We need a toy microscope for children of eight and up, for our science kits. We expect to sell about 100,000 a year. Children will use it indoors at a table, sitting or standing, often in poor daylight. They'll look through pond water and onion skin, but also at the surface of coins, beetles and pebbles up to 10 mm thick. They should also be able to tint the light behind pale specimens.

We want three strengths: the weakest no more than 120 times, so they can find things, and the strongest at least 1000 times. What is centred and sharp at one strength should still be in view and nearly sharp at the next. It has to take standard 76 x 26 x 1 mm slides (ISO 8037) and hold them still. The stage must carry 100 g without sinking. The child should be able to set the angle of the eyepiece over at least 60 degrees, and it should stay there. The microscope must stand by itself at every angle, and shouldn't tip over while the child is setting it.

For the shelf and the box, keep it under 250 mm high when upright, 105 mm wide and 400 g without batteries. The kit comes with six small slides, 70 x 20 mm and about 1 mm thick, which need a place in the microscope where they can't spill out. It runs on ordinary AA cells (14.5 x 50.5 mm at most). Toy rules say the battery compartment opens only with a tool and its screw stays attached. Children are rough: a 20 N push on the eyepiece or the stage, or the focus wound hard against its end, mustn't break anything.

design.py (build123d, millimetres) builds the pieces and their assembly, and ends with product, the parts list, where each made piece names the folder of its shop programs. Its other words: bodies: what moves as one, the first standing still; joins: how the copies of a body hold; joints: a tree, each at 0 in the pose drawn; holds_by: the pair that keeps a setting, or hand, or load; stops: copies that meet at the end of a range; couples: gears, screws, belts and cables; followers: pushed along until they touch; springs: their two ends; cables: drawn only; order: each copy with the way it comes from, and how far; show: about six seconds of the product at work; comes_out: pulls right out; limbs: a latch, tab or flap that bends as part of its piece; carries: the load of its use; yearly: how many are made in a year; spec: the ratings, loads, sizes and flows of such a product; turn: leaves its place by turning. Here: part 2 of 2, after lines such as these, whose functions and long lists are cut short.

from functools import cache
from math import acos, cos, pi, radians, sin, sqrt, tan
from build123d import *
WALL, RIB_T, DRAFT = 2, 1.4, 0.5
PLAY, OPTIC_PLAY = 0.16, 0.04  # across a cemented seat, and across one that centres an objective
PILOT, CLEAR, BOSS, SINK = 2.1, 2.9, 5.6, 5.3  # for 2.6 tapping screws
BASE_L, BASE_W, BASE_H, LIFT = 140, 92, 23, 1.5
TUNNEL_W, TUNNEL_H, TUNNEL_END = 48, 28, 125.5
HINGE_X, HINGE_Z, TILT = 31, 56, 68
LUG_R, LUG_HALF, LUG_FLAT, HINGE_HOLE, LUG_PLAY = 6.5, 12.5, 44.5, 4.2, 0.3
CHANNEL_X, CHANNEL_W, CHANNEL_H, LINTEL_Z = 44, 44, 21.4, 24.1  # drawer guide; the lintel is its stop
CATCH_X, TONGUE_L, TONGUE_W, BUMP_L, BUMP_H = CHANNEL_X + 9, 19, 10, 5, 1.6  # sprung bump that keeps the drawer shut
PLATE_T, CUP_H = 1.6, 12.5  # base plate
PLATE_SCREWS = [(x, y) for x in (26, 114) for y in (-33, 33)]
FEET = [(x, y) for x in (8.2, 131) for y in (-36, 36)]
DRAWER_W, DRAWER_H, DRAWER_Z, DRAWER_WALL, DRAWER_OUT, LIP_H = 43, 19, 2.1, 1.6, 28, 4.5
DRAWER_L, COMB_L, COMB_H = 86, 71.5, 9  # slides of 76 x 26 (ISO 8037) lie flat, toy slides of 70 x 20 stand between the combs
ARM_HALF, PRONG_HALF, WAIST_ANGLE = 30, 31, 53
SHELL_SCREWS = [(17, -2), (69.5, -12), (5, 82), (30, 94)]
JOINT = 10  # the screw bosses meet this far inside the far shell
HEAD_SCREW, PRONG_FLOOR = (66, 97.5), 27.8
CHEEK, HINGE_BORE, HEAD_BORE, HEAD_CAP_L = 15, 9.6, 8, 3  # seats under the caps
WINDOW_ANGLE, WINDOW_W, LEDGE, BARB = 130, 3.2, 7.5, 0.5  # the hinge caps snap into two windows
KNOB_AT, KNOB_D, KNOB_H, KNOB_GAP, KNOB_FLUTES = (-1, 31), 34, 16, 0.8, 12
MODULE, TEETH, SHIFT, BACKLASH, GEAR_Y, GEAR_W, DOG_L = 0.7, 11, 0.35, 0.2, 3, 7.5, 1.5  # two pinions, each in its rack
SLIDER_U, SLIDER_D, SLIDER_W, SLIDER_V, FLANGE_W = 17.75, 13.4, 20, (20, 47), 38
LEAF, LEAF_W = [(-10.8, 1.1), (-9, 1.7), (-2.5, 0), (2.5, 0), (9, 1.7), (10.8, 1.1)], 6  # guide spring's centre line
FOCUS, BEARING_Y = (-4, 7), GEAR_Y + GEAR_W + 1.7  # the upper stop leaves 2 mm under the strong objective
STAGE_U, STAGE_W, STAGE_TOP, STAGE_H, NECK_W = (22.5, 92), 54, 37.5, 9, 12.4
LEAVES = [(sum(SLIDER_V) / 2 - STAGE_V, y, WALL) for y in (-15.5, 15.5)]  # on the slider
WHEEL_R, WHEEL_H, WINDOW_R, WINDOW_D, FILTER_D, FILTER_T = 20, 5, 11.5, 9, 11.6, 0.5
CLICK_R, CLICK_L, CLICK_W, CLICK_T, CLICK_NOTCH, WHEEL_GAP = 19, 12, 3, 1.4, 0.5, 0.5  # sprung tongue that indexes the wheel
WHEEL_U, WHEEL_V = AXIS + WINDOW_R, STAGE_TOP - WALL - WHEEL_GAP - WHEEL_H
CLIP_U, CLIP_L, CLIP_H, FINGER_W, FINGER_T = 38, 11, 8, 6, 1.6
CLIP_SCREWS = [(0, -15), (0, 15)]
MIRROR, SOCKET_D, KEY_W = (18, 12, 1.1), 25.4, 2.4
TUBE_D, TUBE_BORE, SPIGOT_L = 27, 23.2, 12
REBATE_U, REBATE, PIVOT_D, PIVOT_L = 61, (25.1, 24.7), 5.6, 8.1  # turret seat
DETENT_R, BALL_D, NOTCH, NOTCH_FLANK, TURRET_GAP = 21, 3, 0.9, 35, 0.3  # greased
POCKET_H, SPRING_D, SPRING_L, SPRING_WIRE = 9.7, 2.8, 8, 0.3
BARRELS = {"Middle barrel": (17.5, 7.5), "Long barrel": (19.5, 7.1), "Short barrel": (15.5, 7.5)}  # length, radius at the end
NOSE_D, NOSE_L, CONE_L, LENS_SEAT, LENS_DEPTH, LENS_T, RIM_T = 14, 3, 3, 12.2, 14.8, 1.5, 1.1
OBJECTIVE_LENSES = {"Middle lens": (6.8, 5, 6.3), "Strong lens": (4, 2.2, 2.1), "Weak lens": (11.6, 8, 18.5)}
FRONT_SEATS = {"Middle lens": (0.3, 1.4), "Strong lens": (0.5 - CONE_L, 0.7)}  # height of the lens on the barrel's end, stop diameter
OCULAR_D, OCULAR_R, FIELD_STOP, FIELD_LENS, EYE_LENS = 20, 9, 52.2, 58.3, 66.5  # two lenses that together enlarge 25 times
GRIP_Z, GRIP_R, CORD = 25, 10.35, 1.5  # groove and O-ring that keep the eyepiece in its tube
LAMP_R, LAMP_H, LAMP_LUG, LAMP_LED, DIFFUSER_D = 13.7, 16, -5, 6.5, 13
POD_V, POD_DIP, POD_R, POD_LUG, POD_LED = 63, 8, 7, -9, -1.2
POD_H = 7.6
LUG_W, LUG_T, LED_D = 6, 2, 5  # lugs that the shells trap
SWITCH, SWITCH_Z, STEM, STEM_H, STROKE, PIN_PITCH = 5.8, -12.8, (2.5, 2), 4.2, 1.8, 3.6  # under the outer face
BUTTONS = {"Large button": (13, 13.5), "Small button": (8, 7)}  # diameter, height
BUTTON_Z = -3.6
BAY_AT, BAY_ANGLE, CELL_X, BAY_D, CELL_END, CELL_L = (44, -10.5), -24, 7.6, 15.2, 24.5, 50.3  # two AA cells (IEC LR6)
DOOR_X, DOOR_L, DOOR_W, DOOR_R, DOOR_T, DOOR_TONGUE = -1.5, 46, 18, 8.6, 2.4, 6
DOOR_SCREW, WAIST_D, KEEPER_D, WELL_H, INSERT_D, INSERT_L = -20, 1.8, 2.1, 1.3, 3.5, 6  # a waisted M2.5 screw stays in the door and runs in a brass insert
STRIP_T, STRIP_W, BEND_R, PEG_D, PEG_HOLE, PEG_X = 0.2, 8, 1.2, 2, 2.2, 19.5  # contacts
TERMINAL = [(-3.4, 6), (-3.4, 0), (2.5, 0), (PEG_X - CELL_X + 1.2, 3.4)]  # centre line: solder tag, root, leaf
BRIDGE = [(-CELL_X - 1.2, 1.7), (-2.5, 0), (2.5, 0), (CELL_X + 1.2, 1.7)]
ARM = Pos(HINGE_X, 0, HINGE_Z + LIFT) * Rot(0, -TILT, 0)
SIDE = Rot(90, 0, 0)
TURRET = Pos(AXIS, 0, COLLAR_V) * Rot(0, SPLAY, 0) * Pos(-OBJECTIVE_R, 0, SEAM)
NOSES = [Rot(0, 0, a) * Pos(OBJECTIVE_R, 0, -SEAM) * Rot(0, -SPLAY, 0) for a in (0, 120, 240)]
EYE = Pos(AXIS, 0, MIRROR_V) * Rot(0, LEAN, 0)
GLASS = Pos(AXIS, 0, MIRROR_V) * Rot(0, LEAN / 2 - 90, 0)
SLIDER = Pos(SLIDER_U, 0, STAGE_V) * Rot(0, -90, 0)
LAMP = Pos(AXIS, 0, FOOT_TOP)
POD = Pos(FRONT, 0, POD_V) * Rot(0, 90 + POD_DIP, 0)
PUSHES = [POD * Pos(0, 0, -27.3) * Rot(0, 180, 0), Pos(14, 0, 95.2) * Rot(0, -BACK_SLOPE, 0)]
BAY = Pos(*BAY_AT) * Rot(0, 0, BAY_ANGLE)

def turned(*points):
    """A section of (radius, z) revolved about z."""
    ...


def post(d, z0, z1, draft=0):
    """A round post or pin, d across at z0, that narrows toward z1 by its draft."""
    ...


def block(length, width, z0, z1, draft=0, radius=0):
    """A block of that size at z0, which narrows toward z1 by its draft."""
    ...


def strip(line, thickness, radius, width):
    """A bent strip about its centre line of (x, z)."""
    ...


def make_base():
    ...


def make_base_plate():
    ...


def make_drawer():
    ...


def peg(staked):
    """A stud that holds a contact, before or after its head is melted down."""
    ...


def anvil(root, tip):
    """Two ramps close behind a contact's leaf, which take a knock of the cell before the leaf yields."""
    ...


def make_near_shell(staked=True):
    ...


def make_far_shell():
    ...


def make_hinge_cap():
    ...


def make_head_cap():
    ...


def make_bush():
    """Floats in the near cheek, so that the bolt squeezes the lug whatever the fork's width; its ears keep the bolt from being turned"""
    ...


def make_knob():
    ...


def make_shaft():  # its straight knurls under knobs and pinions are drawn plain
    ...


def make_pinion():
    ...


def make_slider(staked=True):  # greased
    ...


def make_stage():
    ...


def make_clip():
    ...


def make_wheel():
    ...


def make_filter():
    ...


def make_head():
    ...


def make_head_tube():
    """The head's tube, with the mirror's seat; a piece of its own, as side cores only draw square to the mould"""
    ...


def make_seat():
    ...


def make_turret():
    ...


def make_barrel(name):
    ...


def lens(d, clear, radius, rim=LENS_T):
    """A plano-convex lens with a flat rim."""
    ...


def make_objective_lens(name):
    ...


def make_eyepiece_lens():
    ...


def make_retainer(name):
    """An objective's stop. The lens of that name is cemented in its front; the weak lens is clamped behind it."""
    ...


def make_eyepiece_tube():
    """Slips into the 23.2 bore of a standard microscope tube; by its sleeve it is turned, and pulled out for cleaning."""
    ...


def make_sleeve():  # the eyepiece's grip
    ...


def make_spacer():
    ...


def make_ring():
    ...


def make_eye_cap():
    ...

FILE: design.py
# ---------------------------------------------------------------- lamps, switches and battery door

def make_lamp_housing():
    r, bore = LAMP_R, LED_D / 2 + 0.15
    with BuildPart() as part:
        with PolarLocations(r - 2, 12, 15):  # ribs
            add(block(7, 1.5, LAMP_LUG, LAMP_H + 1, DRAFT))
        add(turned((0, LAMP_LUG), (r + 0.45, LAMP_LUG), (r + 0.15, LAMP_H + 0.4, 5), (0, LAMP_H + 0.4)), mode=Mode.INTERSECT)
        add(turned((0, LAMP_LUG), (r, LAMP_LUG), (r - 0.3, LAMP_H, 4.6), (8.3, LAMP_H), (8, LAMP_H + 1), (0, LAMP_H + 1)))
        add(block(LUG_W, 2 * r + 10, LAMP_LUG, LAMP_LUG + LUG_T))
        add(turned((0, LAMP_LUG), (r - 1.8, LAMP_LUG), (r - 2.1, LAMP_H - 1.8, 2.8), (4.1, LAMP_H - 1.8), (4, LAMP_LED + 1), (bore, LAMP_LED + 1),
                   (bore - 0.09, LAMP_H - 0.5), ((DIFFUSER_D + PLAY) / 2, LAMP_H - 0.5), ((DIFFUSER_D + PLAY) / 2, LAMP_H + 1), (0, LAMP_H + 1)), mode=Mode.SUBTRACT)
    return part.part


def make_diffuser():
    return lens(DIFFUSER_D, 5, 2.8)

def make_pod():
    r, bore = POD_R, LED_D / 2 + 0.12
    with BuildPart() as part:
        add(turned((0, POD_LUG), (r, POD_LUG), (r - 0.2, POD_H, 1.4), (0, POD_H)))
        add(block(LUG_W, 2 * r + 9, POD_LUG, POD_LUG + LUG_T))
        add(turned((0, POD_LUG), (r - 1.4, POD_LUG), (r - 1.6, POD_H - 3.3), (3.8, POD_H - 3.3), (3.7, POD_LED + 1), (bore, POD_LED + 1),
                   (bore, POD_H - 2.8), (4.8, POD_H), (0, POD_H)), mode=Mode.SUBTRACT)
    return part.part


def make_button(name):
    d, h = BUTTONS[name]
    r, stem = d / 2, SWITCH_Z + SWITCH + STEM_H
    with BuildPart() as part:
        add(turned((0.95, stem - 2), (2.4, stem - 2), (2.4, BUTTON_Z), (r + 1, BUTTON_Z), (r + 1, BUTTON_Z + 1), (r, BUTTON_Z + 1), (r - 0.2, h, 0.7 * r),
                   (0, h), (0, h - 1.8), (0.78, h - 1.8)))
        add(block(STEM[0] + PLAY, STEM[1] + PLAY, stem - 2, stem), mode=Mode.SUBTRACT)
        if d > 10:  # cored out
            add(turned((2.7, BUTTON_Z), (r - 1.4, BUTTON_Z), (r - 1.6, h - 4.5), (2.9, h - 2)), mode=Mode.SUBTRACT)
    return part.part


def make_door(staked=True):
    end = DOOR_X + DOOR_L / 2
    with BuildPart() as part:
        with Locations((DOOR_X, 0)):
            add(block(DOOR_L, DOOR_W, -DOOR_T, 0, radius=DOOR_R))
        with Locations((end + 0.1, 0)):
            add(block(3.6, DOOR_TONGUE, WALL - DOOR_T + 0.1, 1.2))  # tongue
        with Locations((DOOR_SCREW, 0, -DOOR_T)):  # the screw's thread is wound once through this hole of tapping size, and can't drop back
            add(post(KEEPER_D, 0, DOOR_T), mode=Mode.SUBTRACT)
            add(post(SINK, 0, WELL_H), mode=Mode.SUBTRACT)
        with PolarLocations(0, 2):
            add(anvil(*BRIDGE[2:]))
        with GridLocations(0, STRIP_W + 1.4, 1, 2):
            add(block(4, 1.2, 0, 1))  # ribs that keep the bridge straight
        add(peg(staked))
    return part.part


def make_leaf(line, width=STRIP_W):
    with BuildPart() as part:
        with Locations((0, 0, STRIP_T / 2)):
            add(strip(line, STRIP_T, BEND_R + STRIP_T / 2, width))
        add(post(PEG_HOLE, 0, STRIP_T), mode=Mode.SUBTRACT)
    return part.part


# ---------------------------------------------------------------- bought parts and the spring

def make_screw(d, length, head=None):
    r = (head or 1.9 * d) / 2
    point = (d / 2 - 0.45, 0.48) if head else (0.1 * d, 0.8 * d)
    return turned((0, -length), (point[0], -length), (d / 2, point[1] - length), (d / 2, 0), (r, 0), (r, 0.45 * d), (0.65 * r, 0.8 * d), (0, 0.8 * d))


def make_captive_screw():
    r = WAIST_D / 2
    return turned((0, -6), (0.95, -6), (1.25, -5.7), (1.25, -2.7), (r, -2.5), (r, 0), (2.5, 0), (2.5, WELL_H, 0.6), (0, WELL_H))


def ring(bore, d, height):
    return turned((bore / 2, 0), (d / 2, 0), (d / 2, height), (bore / 2, height))


def make_nut():
    with BuildPart() as part:
        with BuildSketch():
            RegularPolygon(3.5, 6, major_radius=False)
        extrude(amount=3.2)
        add(post(6.6, 3.2, 5, 15))
        add(post(4, 0, 5), mode=Mode.SUBTRACT)
    return part.part


def make_led():
    with BuildPart() as part:
        add(turned((0, 0), (2.9, 0), (2.9, 1), (LED_D / 2, 1), (LED_D / 2, 8.6, 2.4), (0, 8.6)))
        with GridLocations(2.5, 0, 2, 1):
            add(block(0.5, 0.5, -4, 0))
    return part.part


def make_switch():
    with BuildPart() as part:
        add(block(SWITCH, SWITCH, SWITCH_Z, SWITCH_Z + SWITCH))
        add(block(STEM[0] + 0.1, STEM[1] + 0.1, SWITCH_Z + SWITCH - 2 - STROKE, 0), mode=Mode.SUBTRACT)
        with GridLocations(PIN_PITCH, 0, 2, 1):
            add(block(0.6, 0.6, SWITCH_Z - 3, SWITCH_Z))
    return part.part


def make_resistor():
    return turned((0, 0), (0.25, 0), (0.25, 4), (1.15, 4, 0.4), (1.15, 10.3, 0.4), (0.25, 10.3), (0.25, 14), (0, 14))


def make_spring():
    return ring(SPRING_D - 2 * SPRING_WIRE, SPRING_D, SPRING_L)


SHELL = ARM * SIDE
HINGES = [ARM * Rot(a, 0, 0) for a in (90, -90)]  # near, far
KNOBS = [ARM * Pos(KNOB_AT[0], 0, KNOB_AT[1]) * Rot(a, 0, 0) for a in (90, -90)]
PRONGS = [ARM * Pos(HEAD_SCREW[0], 0, HEAD_SCREW[1]) * Rot(a, 0, 0) for a in (90, -90)]
OBJECTIVES = [ARM * TURRET * nose for nose in NOSES]  # middle, strong, weak
TIPS = [place * Pos(0, 0, -length) for place, (length, _) in zip(OBJECTIVES, BARRELS.values())]
WHEEL = ARM * Pos(WHEEL_U, 0, WHEEL_V)
CLIP = ARM * Pos(CLIP_U, 0, STAGE_TOP)
DETENT = ARM * TURRET * Pos(-DETENT_R, 0, 0)
BALL_Z = BALL_D / 2 / cos(radians(NOTCH_FLANK)) - NOTCH - TURRET_GAP
FLIP = Rot(180, 0, 0)
TERMINALS = [SHELL * BAY * Rot(0, 0, a) * Pos(-PEG_X, 0, ARM_HALF - WALL) * FLIP for a in (180, 0)]  # plus, minus
DOOR = SHELL * BAY * Pos(0, 0, DOOR_T - ARM_HALF)
RESISTORS = [TERMINALS[0] * Pos(TERMINAL[0][0] + STRIP_T / 2 + 0.25, y, 3) for y in (-2, 2)]
LEDS = [ARM * LAMP * Pos(0, 0, LAMP_LED), ARM * POD * Pos(0, 0, POD_LED)]

if __name__ == "__main__":
    screw8, screw10, screw12 = (make_screw(2.6, length) for length in (8, 10, 12))
    leaf, retainer, ocular, knob, led, switch = make_leaf(LEAF, LEAF_W), make_retainer("Middle lens"), make_eyepiece_lens(), make_knob(), make_led(), make_switch()
    hinge_cap, head_cap, pinion, terminal, colour = make_hinge_cap(), make_head_cap(), make_pinion(), make_leaf(TERMINAL), make_filter()
    cell = turned((0, 0), (7.15, 0, 0.4), (7.15, CELL_L - 1.2, 0.4), (2.55, CELL_L - 1.2), (2.55, CELL_L), (0, CELL_L))
    filters = [WHEEL * Rot(0, 0, a) * Pos(WINDOW_R, 0, WHEEL_H - FILTER_T - 0.1) for a in (0, 90, 270)]
    assembly = Compound(children=[
        Pos(0, 0, LIFT) * make_base(),  # Base-1
        Pos(0, 0, LIFT) * make_base_plate(),  # Base plate-1
        *[Pos(x, y, LIFT + CUP_H - PLATE_T) * FLIP * screw8 for x, y in PLATE_SCREWS],  # Plate screw
        *[Pos(x, y, LIFT + 0.5) * post(10, 0, -2, 22) for x, y in FEET],  # Foot
        Pos(CHANNEL_X + DRAWER_L / 2 + DRAWER_OUT, 0, LIFT + DRAWER_Z) * make_drawer(),  # Drawer-1
        SHELL * make_near_shell(),  # Near shell-1
        SHELL * make_far_shell(),  # Far shell-1
        *[SHELL * Pos(u, v, WALL - JOINT) * screw10 for u, v in SHELL_SCREWS],  # Shell screw
        HINGES[0] * Pos(0, 0, LUG_HALF) * Rot(0, 0, WINDOW_ANGLE) * make_bush(),  # Hinge bush-1
        HINGES[0] * Pos(0, 0, CHEEK) * ring(4.3, 9, 0.5),  # Hinge washer-1
        HINGES[0] * Pos(0, 0, CHEEK + 0.5) * make_screw(4, 40, 8),  # Hinge bolt-1

        HINGES[1] * Pos(0, 0, CHEEK) * Rot(0, 0, 30 - WINDOW_ANGLE) * make_nut(),  # Hinge nut-1

        *[place * Pos(0, 0, ARM_HALF) * Rot(0, 0, s * WINDOW_ANGLE) * hinge_cap for place, s in zip(HINGES, (1, -1))],  # Hinge cap
        KNOBS[0] * make_shaft(),  # Focus shaft-1
        *[place * Pos(0, 0, -GEAR_Y - GEAR_W) * pinion for place in KNOBS],  # Pinion
        *[place * Pos(0, 0, ARM_HALF) * knob for place in KNOBS],  # Focus knob
        ARM * SLIDER * make_slider(),  # Rack slider-1
        *[ARM * SLIDER * Pos(place) * leaf for place in LEAVES],  # Guide spring
        ARM * SLIDER * Pos(0, 0, SLIDER_D) * screw10,  # Slider screw-1
        ARM * make_stage(),  # Stage-1
        CLIP * make_clip(),  # Slide clip-1
        *[CLIP * Pos(x, y, CLIP_H - 1.3) * screw12 for x, y in CLIP_SCREWS],  # Clip screw
        WHEEL * make_wheel(),  # Filter wheel-1
        filters[0] * colour,  # Blue filter-1
        filters[1] * colour,  # Red filter-1
        filters[2] * colour,  # Green filter-1
        WHEEL * FLIP * ring(2.7, 6, 0.5),  # Wheel washer-1
        WHEEL * FLIP * Pos(0, 0, 0.5) * make_screw(2.2, 6),  # Wheel screw-1
        ARM * make_head(),  # Head-1
        *[place * Pos(0, 0, PRONG_FLOOR) * screw8 for place in PRONGS],  # Head screw
        *[place * Pos(0, 0, PRONG_HALF) * head_cap for place in PRONGS],  # Head cap
        ARM * EYE * make_head_tube(),  # Head tube-1
        ARM * GLASS * block(*MIRROR[:2], 0, MIRROR[2]),  # Mirror-1
        ARM * TURRET * make_seat(),  # Turret seat-1
        ARM * TURRET * make_turret(),  # Turret-1
        ARM * TURRET * Pos(0, 0, -PIVOT_L) * FLIP * ring(3.2, 7, 0.5),  # Turret washer-1
        ARM * TURRET * Pos(0, 0, -PIVOT_L - 0.5) * FLIP * screw8,  # Turret screw-1
        DETENT * Pos(0, 0, BALL_Z) * Sphere(BALL_D / 2),  # Detent ball-1
        DETENT * Pos(0, 0, POCKET_H - SPRING_L) * make_spring(),  # Detent spring-1
        OBJECTIVES[0] * make_barrel("Middle barrel"),  # Middle barrel-1
        OBJECTIVES[1] * make_barrel("Long barrel"),  # Long barrel-1
        OBJECTIVES[2] * make_barrel("Short barrel"),  # Short barrel-1
        *[tip * retainer for tip in TIPS[::2]],  # Lens retainer
        TIPS[1] * make_retainer("Strong lens"),  # Coned retainer-1
        TIPS[0] * Pos(0, 0, FRONT_SEATS["Middle lens"][0]) * make_objective_lens("Middle lens"),  # Middle lens-1
        TIPS[1] * Pos(0, 0, FRONT_SEATS["Strong lens"][0]) * make_objective_lens("Strong lens"),  # Strong lens-1
        TIPS[2] * Pos(0, 0, LENS_DEPTH) * make_objective_lens("Weak lens"),  # Weak lens-1
        ARM * EYE * make_eyepiece_tube(),  # Eyepiece tube-1
        ARM * EYE * Pos(0, 0, GRIP_Z) * Torus((20.5 + CORD) / 2, CORD / 2),  # Eyepiece O-ring-1
        ARM * EYE * make_sleeve(),  # Eyepiece sleeve-1
        ARM * EYE * Pos(0, 0, FIELD_LENS) * ocular,  # Eyepiece lens-1
        ARM * EYE * make_spacer(),  # Lens spacer-1
        ARM * EYE * Pos(0, 0, EYE_LENS + LENS_T) * FLIP * ocular,  # Eyepiece lens-2
        ARM * EYE * make_ring(),  # Eyepiece ring-1
        ARM * EYE * make_eye_cap(),  # Eye cap-1
        ARM * LAMP * make_lamp_housing(),  # Lamp housing-1
        ARM * LAMP * Pos(0, 0, LAMP_H - 0.5) * make_diffuser(),  # Diffuser-1
        ARM * POD * make_pod(),  # Lamp pod-1
        *[place * led for place in LEDS],  # LED
        *[ARM * push * switch for push in PUSHES],  # Switch
        *[ARM * push * block(*STEM, SWITCH_Z + SWITCH - 2, SWITCH_Z + SWITCH + STEM_H) for push in PUSHES],  # Switch plunger
        ARM * PUSHES[0] * make_button("Large button"),  # Large button-1
        ARM * PUSHES[1] * make_button("Small button"),  # Small button-1
        *[place * terminal for place in TERMINALS],  # Battery terminal
        *[place * make_resistor() for place in RESISTORS],  # Resistor
        SHELL * BAY * Pos(CELL_X, 0, CELL_END - CELL_L) * cell,  # Cell-1
        SHELL * BAY * Pos(-CELL_X, 0, CELL_END) * FLIP * cell,  # Cell-2
        DOOR * make_door(),  # Battery door-1
        DOOR * make_leaf(BRIDGE),  # Battery bridge-1
        DOOR * Pos(DOOR_SCREW, 0) * FLIP * ring(2.5, INSERT_D, -INSERT_L),  # Door insert-1
        DOOR * Pos(DOOR_SCREW, 0, WELL_H - DOOR_T) * FLIP * make_captive_screw(),  # Door screw-1
    ])


def at(frame, *point):
    return list((frame * Pos(*point or (0, 0, 0))).position)


def way(frame):
    return list(Vector(at(frame, 0, 0, 1)) - frame.position)


def copies(name, count):
    return [f"{name}-{k + 1}" for k in range(count)]


def put(names, side=None, travel=30):
    """An assembly step; side is the frame along whose z the copies arrive."""
    return {"put": names if isinstance(names, list) else [names], **({"from": way(side), "travel": travel} if side else {})}


def wire(colour, start, *route, end):
    """A lead from one solder point to another, by way of points (u, y, v) inside the arm."""
    points = [start, *[at(ARM, *p) for p in route], end]
    ahead = [Vector(points[min(k + 1, len(points) - 1)]) - Vector(points[max(k - 1, 0)]) for k in range(len(points))]
    return {"d": 0.9, "finish": f"{colour} plastic", "through": [["arm", p, list(a.normalized())] for p, a in zip(points, ahead)]}


BLACK, GREY, YELLOW = "#141416 plastic", "#77797c plastic", "#ffe600 plastic"
MOULDED = {
    BLACK: ["Base", "Base plate", "Drawer", "Near shell", "Far shell", "Hinge bush", "Stage", "Filter wheel", "Lens retainer", "Coned retainer", "Eyepiece tube",
            "Eyepiece sleeve", "Lens spacer", "Eyepiece ring", "Eye cap", "Battery door"],
    GREY: ["Hinge cap", "Head cap", "Focus knob", "Lamp housing", *BUTTONS],
    "#505254 plastic": ["Lamp pod"],
    YELLOW: ["Head", "Head tube", "Turret seat", "Turret", "Slide clip"],
}
FILTERS = {"Blue filter": "#3060d0 plastic", "Red filter": "#d03030 plastic", "Green filter": "#30a050 plastic"}
made = lambda name, material, finish: {"folder": name.lower().replace(" ", "_"), "material": material, "finish": finish}
pieces = {
    **{name: made(name, "ABS", finish) for finish, names in MOULDED.items() for name in names},
    **{name: made(name, "acrylic", "clear") for name in (*OBJECTIVE_LENSES, "Eyepiece lens", "Diffuser")},  # the diffuser is frosted
    **{name: made("Filter", "PET", finish) for name, finish in FILTERS.items()},  # tinted, and clear to light
    **{name: made(name, "acetal (POM)", BLACK) for name in ("Pinion", "Rack slider")},
    **{name: {**made(name, "spring steel", "nickel"), "flexible": True} for name in ("Battery terminal", "Battery bridge", "Guide spring")},
    **{name: made(name, "ABS", "chrome") for name in BARRELS},
    "Focus shaft": made("Focus shaft", "cold-heading steel C10C", "zinc steel"),
    "Detent spring": made("Detent spring", "spring steel", "steel"),
    **{name: {"bought": "TAPPING 2.6x8"} for name in ("Plate screw", "Head screw", "Turret screw")},
    **{name: {"bought": "TAPPING 2.6x10"} for name in ("Shell screw", "Slider screw")},
    **{name: {"bought": part} for name, part in {
        "Clip screw": "TAPPING 2.6x12", "Wheel screw": "TAPPING 2.2x6", "Hinge bolt": "ISO7045 M4x40", "Hinge nut": "ISO10511 M4",
        "Hinge washer": "DIN137 M4", "Eyepiece O-ring": "ORING 20.5x1.5", "Door insert": "INSERT M2.5x6", "Wheel washer": "ISO7089 M2.5",
        "Turret washer": "ISO7089 M3", "Detent ball": "BALL 3", "Foot": "FOOT 10x2", "Cell": "CELL AA", "LED": "LED 5"}.items()},  # the LEDs: white, 2.9 V at 20 mA, 60 degree beam
    "Door screw": {"bought": "captive low-head screw M2.5 x 6 with waisted shank", "finish": "zinc steel", "grams": 0.3,
                   "threads": [{"male": True, "d": 2.5, "pitch": 0.45, "from": [0, 0, -2.5], "to": [0, 0, -6]}]},
    "Mirror": {"bought": "front-surface mirror 18 x 12 x 1.1", "material": "glass", "finish": "chrome", "grams": 0.6},
    "Switch": {"bought": "latching push switch 5.8 x 5.8 x 10, 30 V 0.1 A", "finish": "black plastic", "grams": 0.5},
    "Switch plunger": {"bought": "latching push switch 5.8 x 5.8 x 10, 30 V 0.1 A", "finish": "white plastic", "grams": 0.1},
    "Resistor": {"bought": "metal-film resistor 15 ohm 0.6 W", "finish": "#c8b088 paint", "grams": 0.2},  # one to a lamp: 19 mA on new cells, 13 at 3 V, 6 at 2.8 V
}
pieces["Slide clip"]["flexible"] = True  # only its two fingers bend
for name in ("Near shell", "Battery door", "Rack slider"):
    pieces[name]["set"] = True

MOUNTS, LENSES = ([f"{name}-1" for name in names] for names in (BARRELS, OBJECTIVE_LENSES))
RETAINERS = ["Lens retainer-1", "Coned retainer-1", "Lens retainer-2"]
DRAWER_RUN = [-DRAWER_OUT, TUNNEL_END - WALL - CHANNEL_X - DRAWER_WALL - DRAWER_OUT]
FEED = pi * MODULE * TEETH / 360  # mm of stage travel for a degree of the knob
SHARP = 6.4  # stage travel at which a 1 mm slide is in focus at all three powers
NEAR, FAR, UP, DOWN = *HINGES, Pos(), FLIP
TOP, UNDER, TUBE, DISH = ARM, ARM * FLIP, ARM * EYE, ARM * TURRET * FLIP
PINS = [[at(ARM * push, s * PIN_PITCH / 2, 0, SWITCH_Z - 2.6) for s in (-1, 1)] for push in PUSHES]
LEADS = [[at(place, x, 0, -3.8) for x in (-1.3, 1.3)] for place in LEDS]
PLUS = [at(place, 0, 0, 13.8) for place in RESISTORS]
MINUS = [at(TERMINALS[1], TERMINAL[0][0], y, TERMINAL[0][1]) for y in (-3, 3)]
FOOT = lambda y: [(63, y, -6), (50, y, -2), (36, y, 4.5)]
SPINE = lambda y: [(11, y, 8), (0, y, 11), (-4.5, y, 17), (-9.3, y, 24.5), (-9.6, y, 37.5), (-3, y, 48), (2, y + 6, 56)]  # beside the lug, behind the pinions
SWING = DOOR * Pos(DOOR_X + DOOR_L / 2, 0, -DOOR_T)  # the door's edge over its tongue

product = {
    "name": "Children's tilting microscope",
    "yearly": 100000,
    "pieces": pieces,
    "bodies": {
        "base": ["Base-1"],
        "drawer": ["Drawer-1"],
        "arm": ["Near shell-1", "Far shell-1", *copies("Shell screw", 4), "Hinge bush-1", "Hinge washer-1", "Hinge bolt-1", "Hinge nut-1", *copies("Hinge cap", 2),
                "Head-1", *copies("Head screw", 2), *copies("Head cap", 2), "Head tube-1", "Mirror-1", "Turret seat-1", "Turret washer-1",
                "Turret screw-1", "Detent spring-1", "Lamp housing-1", "Diffuser-1", "Lamp pod-1", *copies("LED", 2), *copies("Switch", 2),
                *copies("Battery terminal", 2), *copies("Resistor", 2), *copies("Cell", 2), "Battery door-1", "Battery bridge-1", "Door insert-1", "Door screw-1"],
        "eyepiece": ["Eyepiece tube-1", "Eyepiece O-ring-1", "Eyepiece sleeve-1", *copies("Eyepiece lens", 2), "Lens spacer-1", "Eyepiece ring-1", "Eye cap-1"],
        "knobs": ["Focus shaft-1", *copies("Pinion", 2), *copies("Focus knob", 2)],
        "stage": ["Rack slider-1", *copies("Guide spring", 2), "Slider screw-1", "Stage-1", "Slide clip-1", *copies("Clip screw", 2), "Wheel washer-1", "Wheel screw-1"],
        "wheel": ["Filter wheel-1", *[f"{name}-1" for name in FILTERS]],
        "turret": ["Turret-1", *MOUNTS, *RETAINERS, *LENSES],
        "ball": ["Detent ball-1"],
        "top light": ["Switch plunger-1", "Large button-1"],
        "bottom light": ["Switch plunger-2", "Small button-1"],
    },
    "joins": [  # glue is solvent cement between ABS pieces, a drop of adhesive at lenses, plated barrels, LEDs, mirror and buttons, and sticky film at feet and filters
        *[[foot, "Base plate-1", "glue"] for foot in copies("Foot", 4)],
        *[[f"{cap}-{k}", shell, join] for cap, join in (("Hinge cap", "snap"), ("Head cap", "glue")) for k, shell in ((1, "Near shell-1"), (2, "Far shell-1"))],
        *[[name, "Focus shaft-1", "press"] for name in (*copies("Pinion", 2), *copies("Focus knob", 2))],
        *[[f"{name}-1", "Filter wheel-1", "glue"] for name in FILTERS],
        *[[barrel, "Turret-1", "glue"] for barrel in MOUNTS],
        *[[retainer, barrel, "glue"] for barrel, retainer in zip(MOUNTS, RETAINERS)],
        *[[name, retainer, "glue"] for name, retainer in zip(LENSES[:2], RETAINERS)],
        ["Mirror-1", "Head tube-1", "glue"], ["Head tube-1", "Head-1", "glue"], ["Turret seat-1", "Head-1", "glue"],
        ["Eyepiece sleeve-1", "Eyepiece tube-1", "glue"], ["Eyepiece ring-1", "Eyepiece tube-1", "glue"], ["Eye cap-1", "Eyepiece ring-1", "glue"],
        ["Diffuser-1", "Lamp housing-1", "glue"], ["LED-1", "Lamp housing-1", "glue"], ["LED-2", "Lamp pod-1", "glue"],
        *[[f"{name}-1", f"Switch plunger-{k + 1}", "glue"] for k, name in enumerate(BUTTONS)],
        *[["Near shell-1", name, "stake"] for name in copies("Battery terminal", 2)],
        *[["Rack slider-1", name, "stake"] for name in copies("Guide spring", 2)],
        *[[name, "Battery terminal-1", "solder"] for name in copies("Resistor", 2)],
        ["Battery door-1", "Battery bridge-1", "stake"], ["Door insert-1", "Far shell-1", "press"],
    ],
    "joints": [
        {"name": "drawer", "type": "slide", "on": "base", "moves": "drawer", "at": [TUNNEL_END, 0, LIFT + DRAWER_Z], "axis": [1, 0, 0],
         "range": DRAWER_RUN, "holds_by": ["Base plate-1", "Drawer-1"]},  # the bump holds it only when shut
        # The other hand holds the base while the arm is tilted. The bush rubs on the lug's near face as the far shell does on the other
        {"name": "tilt", "type": "hinge", "on": "base", "moves": "arm", "at": at(ARM), "axis": [0, 1, 0], "range": [0, TILT], "holds_by": ["Far shell-1", "Base-1"]},
        {"name": "knob", "type": "hinge", "on": "arm", "moves": "knobs", "at": at(KNOBS[0]), "axis": [0, -1, 0], "range": [mm / FEED for mm in FOCUS],
         "holds_by": ["Guide spring-2", "Far shell-1"]},  # the guide springs brake the slider, and its racks hold the knobs
        {"name": "focus", "type": "slide", "on": "arm", "moves": "stage", "at": at(ARM * SLIDER), "axis": way(ARM), "range": list(FOCUS),
         "holds_by": ["Guide spring-1", "Near shell-1"]},
        {"name": "filter", "type": "hinge", "on": "stage", "moves": "wheel", "at": at(WHEEL), "axis": way(WHEEL), "holds_by": ["Stage-1", "Filter wheel-1"]},
        {"name": "eyepiece", "type": "turn-slide", "on": "arm", "moves": "eyepiece", "at": at(TUBE, 0, 0, GRIP_Z), "axis": way(TUBE),
         "range": {"slide": [0, SPIGOT_L], "turn": [-180, 180]}, "comes_out": True, "holds_by": ["Eyepiece O-ring-1", "Head tube-1"]},
        {"name": "turret", "type": "hinge", "on": "arm", "moves": "turret", "at": at(DISH), "axis": way(DETENT), "holds_by": ["Detent ball-1", "Turret-1"]},
        {"name": "detent", "type": "slide", "on": "arm", "moves": "ball", "at": at(DETENT, 0, 0, BALL_Z), "axis": way(DETENT), "range": [0, 0.7]},
        *[{"name": name, "type": "slide", "on": "arm", "moves": name, "at": at(ARM * push), "axis": way(ARM * push * FLIP), "range": [0, STROKE],
           "holds_by": [f"Switch-{k + 1}", f"Switch plunger-{k + 1}"]} for k, (name, push) in enumerate(zip(("top light", "bottom light"), PUSHES))],
    ],
    "stops": [
        {"joint": "tilt", "at": 0, "between": ["Near shell-1", "Base-1"]},
        {"joint": "tilt", "at": TILT, "between": ["Near shell-1", "Base-1"]},
        *[{"joint": "focus", "at": mm, "between": ["Rack slider-1", "Near shell-1"]} for mm in FOCUS],
        *[{"joint": "drawer", "at": mm, "between": ["Drawer-1", "Base-1"]} for mm in DRAWER_RUN],
    ],
    "couples": [{"follows": "focus", "drive": "knob", "ratio": FEED, "between": ["Rack slider-1", "Pinion-1"]}],  # Pinion-2 drives the second rack alike
    "limbs": [{"name": "catch", "of": "Base plate-1", "box": [[CATCH_X - TONGUE_L, -TONGUE_W / 2 - 0.5, -1], [CATCH_X + BUMP_L / 2 + 0.5, TONGUE_W / 2 + 0.5, 4]],
               "at": [CATCH_X - TONGUE_L, 0, LIFT + PLATE_T / 2], "axis": [0, 1, 0], "range": [0, 3.6]},
              {"name": "click", "of": "Stage-1", "box": [[WHEEL_U - CLICK_L, CLICK_R - CLICK_W / 2 - 0.5, WHEEL_V + 3], [WHEEL_U + 2.4, CLICK_R + CLICK_W / 2 + 0.5, STAGE_TOP]],
               "at": at(ARM, WHEEL_U - CLICK_L, CLICK_R, STAGE_TOP - WALL + CLICK_T / 2), "axis": [0, -1, 0], "range": [0, 2.7]}],
    "followers": [{"joint": "detent", "between": ["Detent ball-1", "Turret-1"], "toward": -1},
                  {"joint": "catch", "between": ["catch", "Drawer-1"], "toward": -1},
                  {"joint": "click", "between": ["click", "Filter wheel-1"], "toward": -1}],
    "springs": [{"copy": "Detent spring-1", "from": ["ball", at(DETENT, 0, 0, POCKET_H - SPRING_L)], "to": ["arm", at(DETENT, 0, 0, POCKET_H)]}],
    "cables": [  # a branch to each lamp: plus, resistor, switch, LED, minus; soldered before the shells close
        wire("red", PLUS[0], (64, -8, -13), *FOOT(-6), *SPINE(-15), (8.5, -1, 59.5), end=PINS[0][1]),
        wire("yellow", PINS[0][0], (12, 0, 66.5), end=LEADS[1][0]),
        wire("black", LEADS[1][1], (10.5, 0, 63), (9, -4, 58), *SPINE(-21)[::-1], (21, -17, 6), end=MINUS[1]),
        wire("red", PLUS[1], (62, -6, -12), *FOOT(-4), *SPINE(-17), (7.5, 1, 58.5), (9, 1, 65), (10, 1, 73), (16, 1, 77.5), end=PINS[1][0]),
        wire("yellow", PINS[1][1], (19, -1.5, 79.5), (10, -1.5, 74), (9, -1.5, 65), (7.5, -3, 58.5), *SPINE(-19)[::-1], *FOOT(-2)[::-1], (70, 0, -5.5), end=LEADS[0][0]),
        wire("black", LEADS[0][1], (71, -3, -6), *FOOT(-8), (24, -14, 6), end=MINUS[0]),
    ],
    "order": [
        put("Base-1"), put("Drawer-1", DOWN), put("Base plate-1", DOWN), put(copies("Plate screw", 4), DOWN), put(copies("Foot", 4), DOWN),
        *[{"group": f"objective {k + 1}", "steps": [put(MOUNTS[k]), *[put(name, OBJECTIVES[k] * FLIP) for name in names]]}
          for k, names in enumerate([(RETAINERS[0], LENSES[0]), (RETAINERS[1], LENSES[1]), (LENSES[2], RETAINERS[2])])],
        {"group": "nosepiece", "steps": [put("Turret seat-1"), put("Detent spring-1", DISH), put("Detent ball-1", DISH), put("Turret-1", DISH), put("Turret washer-1", DISH),
                                         put("Turret screw-1", DISH), *[put(f"@objective {k + 1}", place * FLIP) for k, place in enumerate(OBJECTIVES)]]},
        {"group": "eyepiece", "steps": [put("Eyepiece tube-1"), put("Eyepiece sleeve-1", TUBE * FLIP, 45), put("Eyepiece O-ring-1", TUBE * FLIP),
                                        *[put(name, TUBE) for name in ("Eyepiece lens-1", "Lens spacer-1", "Eyepiece lens-2", "Eyepiece ring-1", "Eye cap-1")]]},
        {"group": "tube", "steps": [put("Head tube-1"), put("Mirror-1", TUBE, 45)]},
        {"group": "head", "steps": [put("Head-1"), put("@tube", TUBE), put("@nosepiece", UNDER, 40), put("@eyepiece", TUBE)]},

        {"group": "wheel", "steps": [put("Filter wheel-1"), put([f"{name}-1" for name in FILTERS], TOP)]},
        {"group": "slider", "steps": [put("Rack slider-1"), put(copies("Guide spring", 2), ARM * SLIDER)]},

        {"group": "stage", "steps": [put("Stage-1"), *[put(name, UNDER) for name in ("@wheel", "Wheel washer-1", "Wheel screw-1")],
                                     put("Slide clip-1", TOP), put(copies("Clip screw", 2), TOP), put("@slider", ARM * SLIDER), put("Slider screw-1", ARM * SLIDER)]},
        {"group": "shaft", "steps": [put("Focus shaft-1"), put("Pinion-1", FAR, 45), put("Pinion-2", NEAR, 45)]},
        {"group": "focus", "steps": [put("@stage"), put("@shaft", ARM * SLIDER)]},
        {"group": "lower lamp", "steps": [put("Lamp housing-1"), put("LED-1", UNDER), put("Diffuser-1", TOP)]},
        {"group": "upper lamp", "steps": [put("Lamp pod-1"), put("LED-2", ARM * POD * FLIP)]},
        *[{"group": f"switch {k + 1}", "steps": [put([f"Switch-{k + 1}", f"Switch plunger-{k + 1}"]), put(f"{name}-1", ARM * PUSHES[k])]} for k, name in enumerate(BUTTONS)],
        {"group": "near shell", "steps": [put("Near shell-1"), put(copies("Battery terminal", 2), FAR, 45), put(copies("Resistor", 2), FAR, 45)]},
        {"group": "door", "steps": [put("Battery door-1"), put("Battery bridge-1", NEAR)]},
        {"group": "arm", "steps": [
            put("Far shell-1"), put("Door insert-1", FAR), *[put(f"@{name}", NEAR, 70) for name in ("focus", "lower lamp", "upper lamp", "switch 1", "switch 2", "head", "near shell")],
            put(copies("Shell screw", 4), NEAR, 55),
            *[put(f"{name}-{k}", side) for k, side in ((1, NEAR), (2, FAR)) for name in ("Head screw", "Head cap", "Focus knob")],
            {"put": ["Hinge bush-1"], "path": [[0, 10, 0], [0, 0, -25]]}]},
        put("@arm", UP, 40), put("Hinge nut-1", FAR), put("Hinge washer-1", NEAR), put("Hinge bolt-1", NEAR, 60), put("Hinge cap-1", NEAR), put("Hinge cap-2", FAR),
        put(copies("Cell", 2), FAR, 60),
        {"put": ["@door"], "turn": {"at": at(SWING), "axis": way(SWING * SIDE), "angle": 15}, "path": [list(Vector(at(SWING, -1.6, 0, -0.6)) - SWING.position), [0, 30, 0]]},
        put("Door screw-1", FAR),
    ],
    "show": [
        {"move": {"drawer": -DRAWER_OUT, "tilt": TILT}, "seconds": 1.5},
        {"move": {"bottom light": STROKE, "top light": STROKE}, "seconds": 0.3},
        {"light": True, "seconds": 0.3},
        {"move": {"knob": SHARP / FEED, "filter": 90}, "seconds": 1.2},
        {"move": {"turret": -120}, "seconds": 1.2},
        {"move": {"eyepiece.turn": 60, "tilt": 25}, "seconds": 1.5},
    ],
    "carries": [{"on": ["Stage-1"], "newtons": 1}],
    "spec": {"volts": 3, "watts": 0.08, "size": [None, BASE_W, None],
             "work": [{"drive": "knob", "by": "finger", "out": "focus", "travel": FOCUS[1] - FOCUS[0], "newtons": 1}]},
}
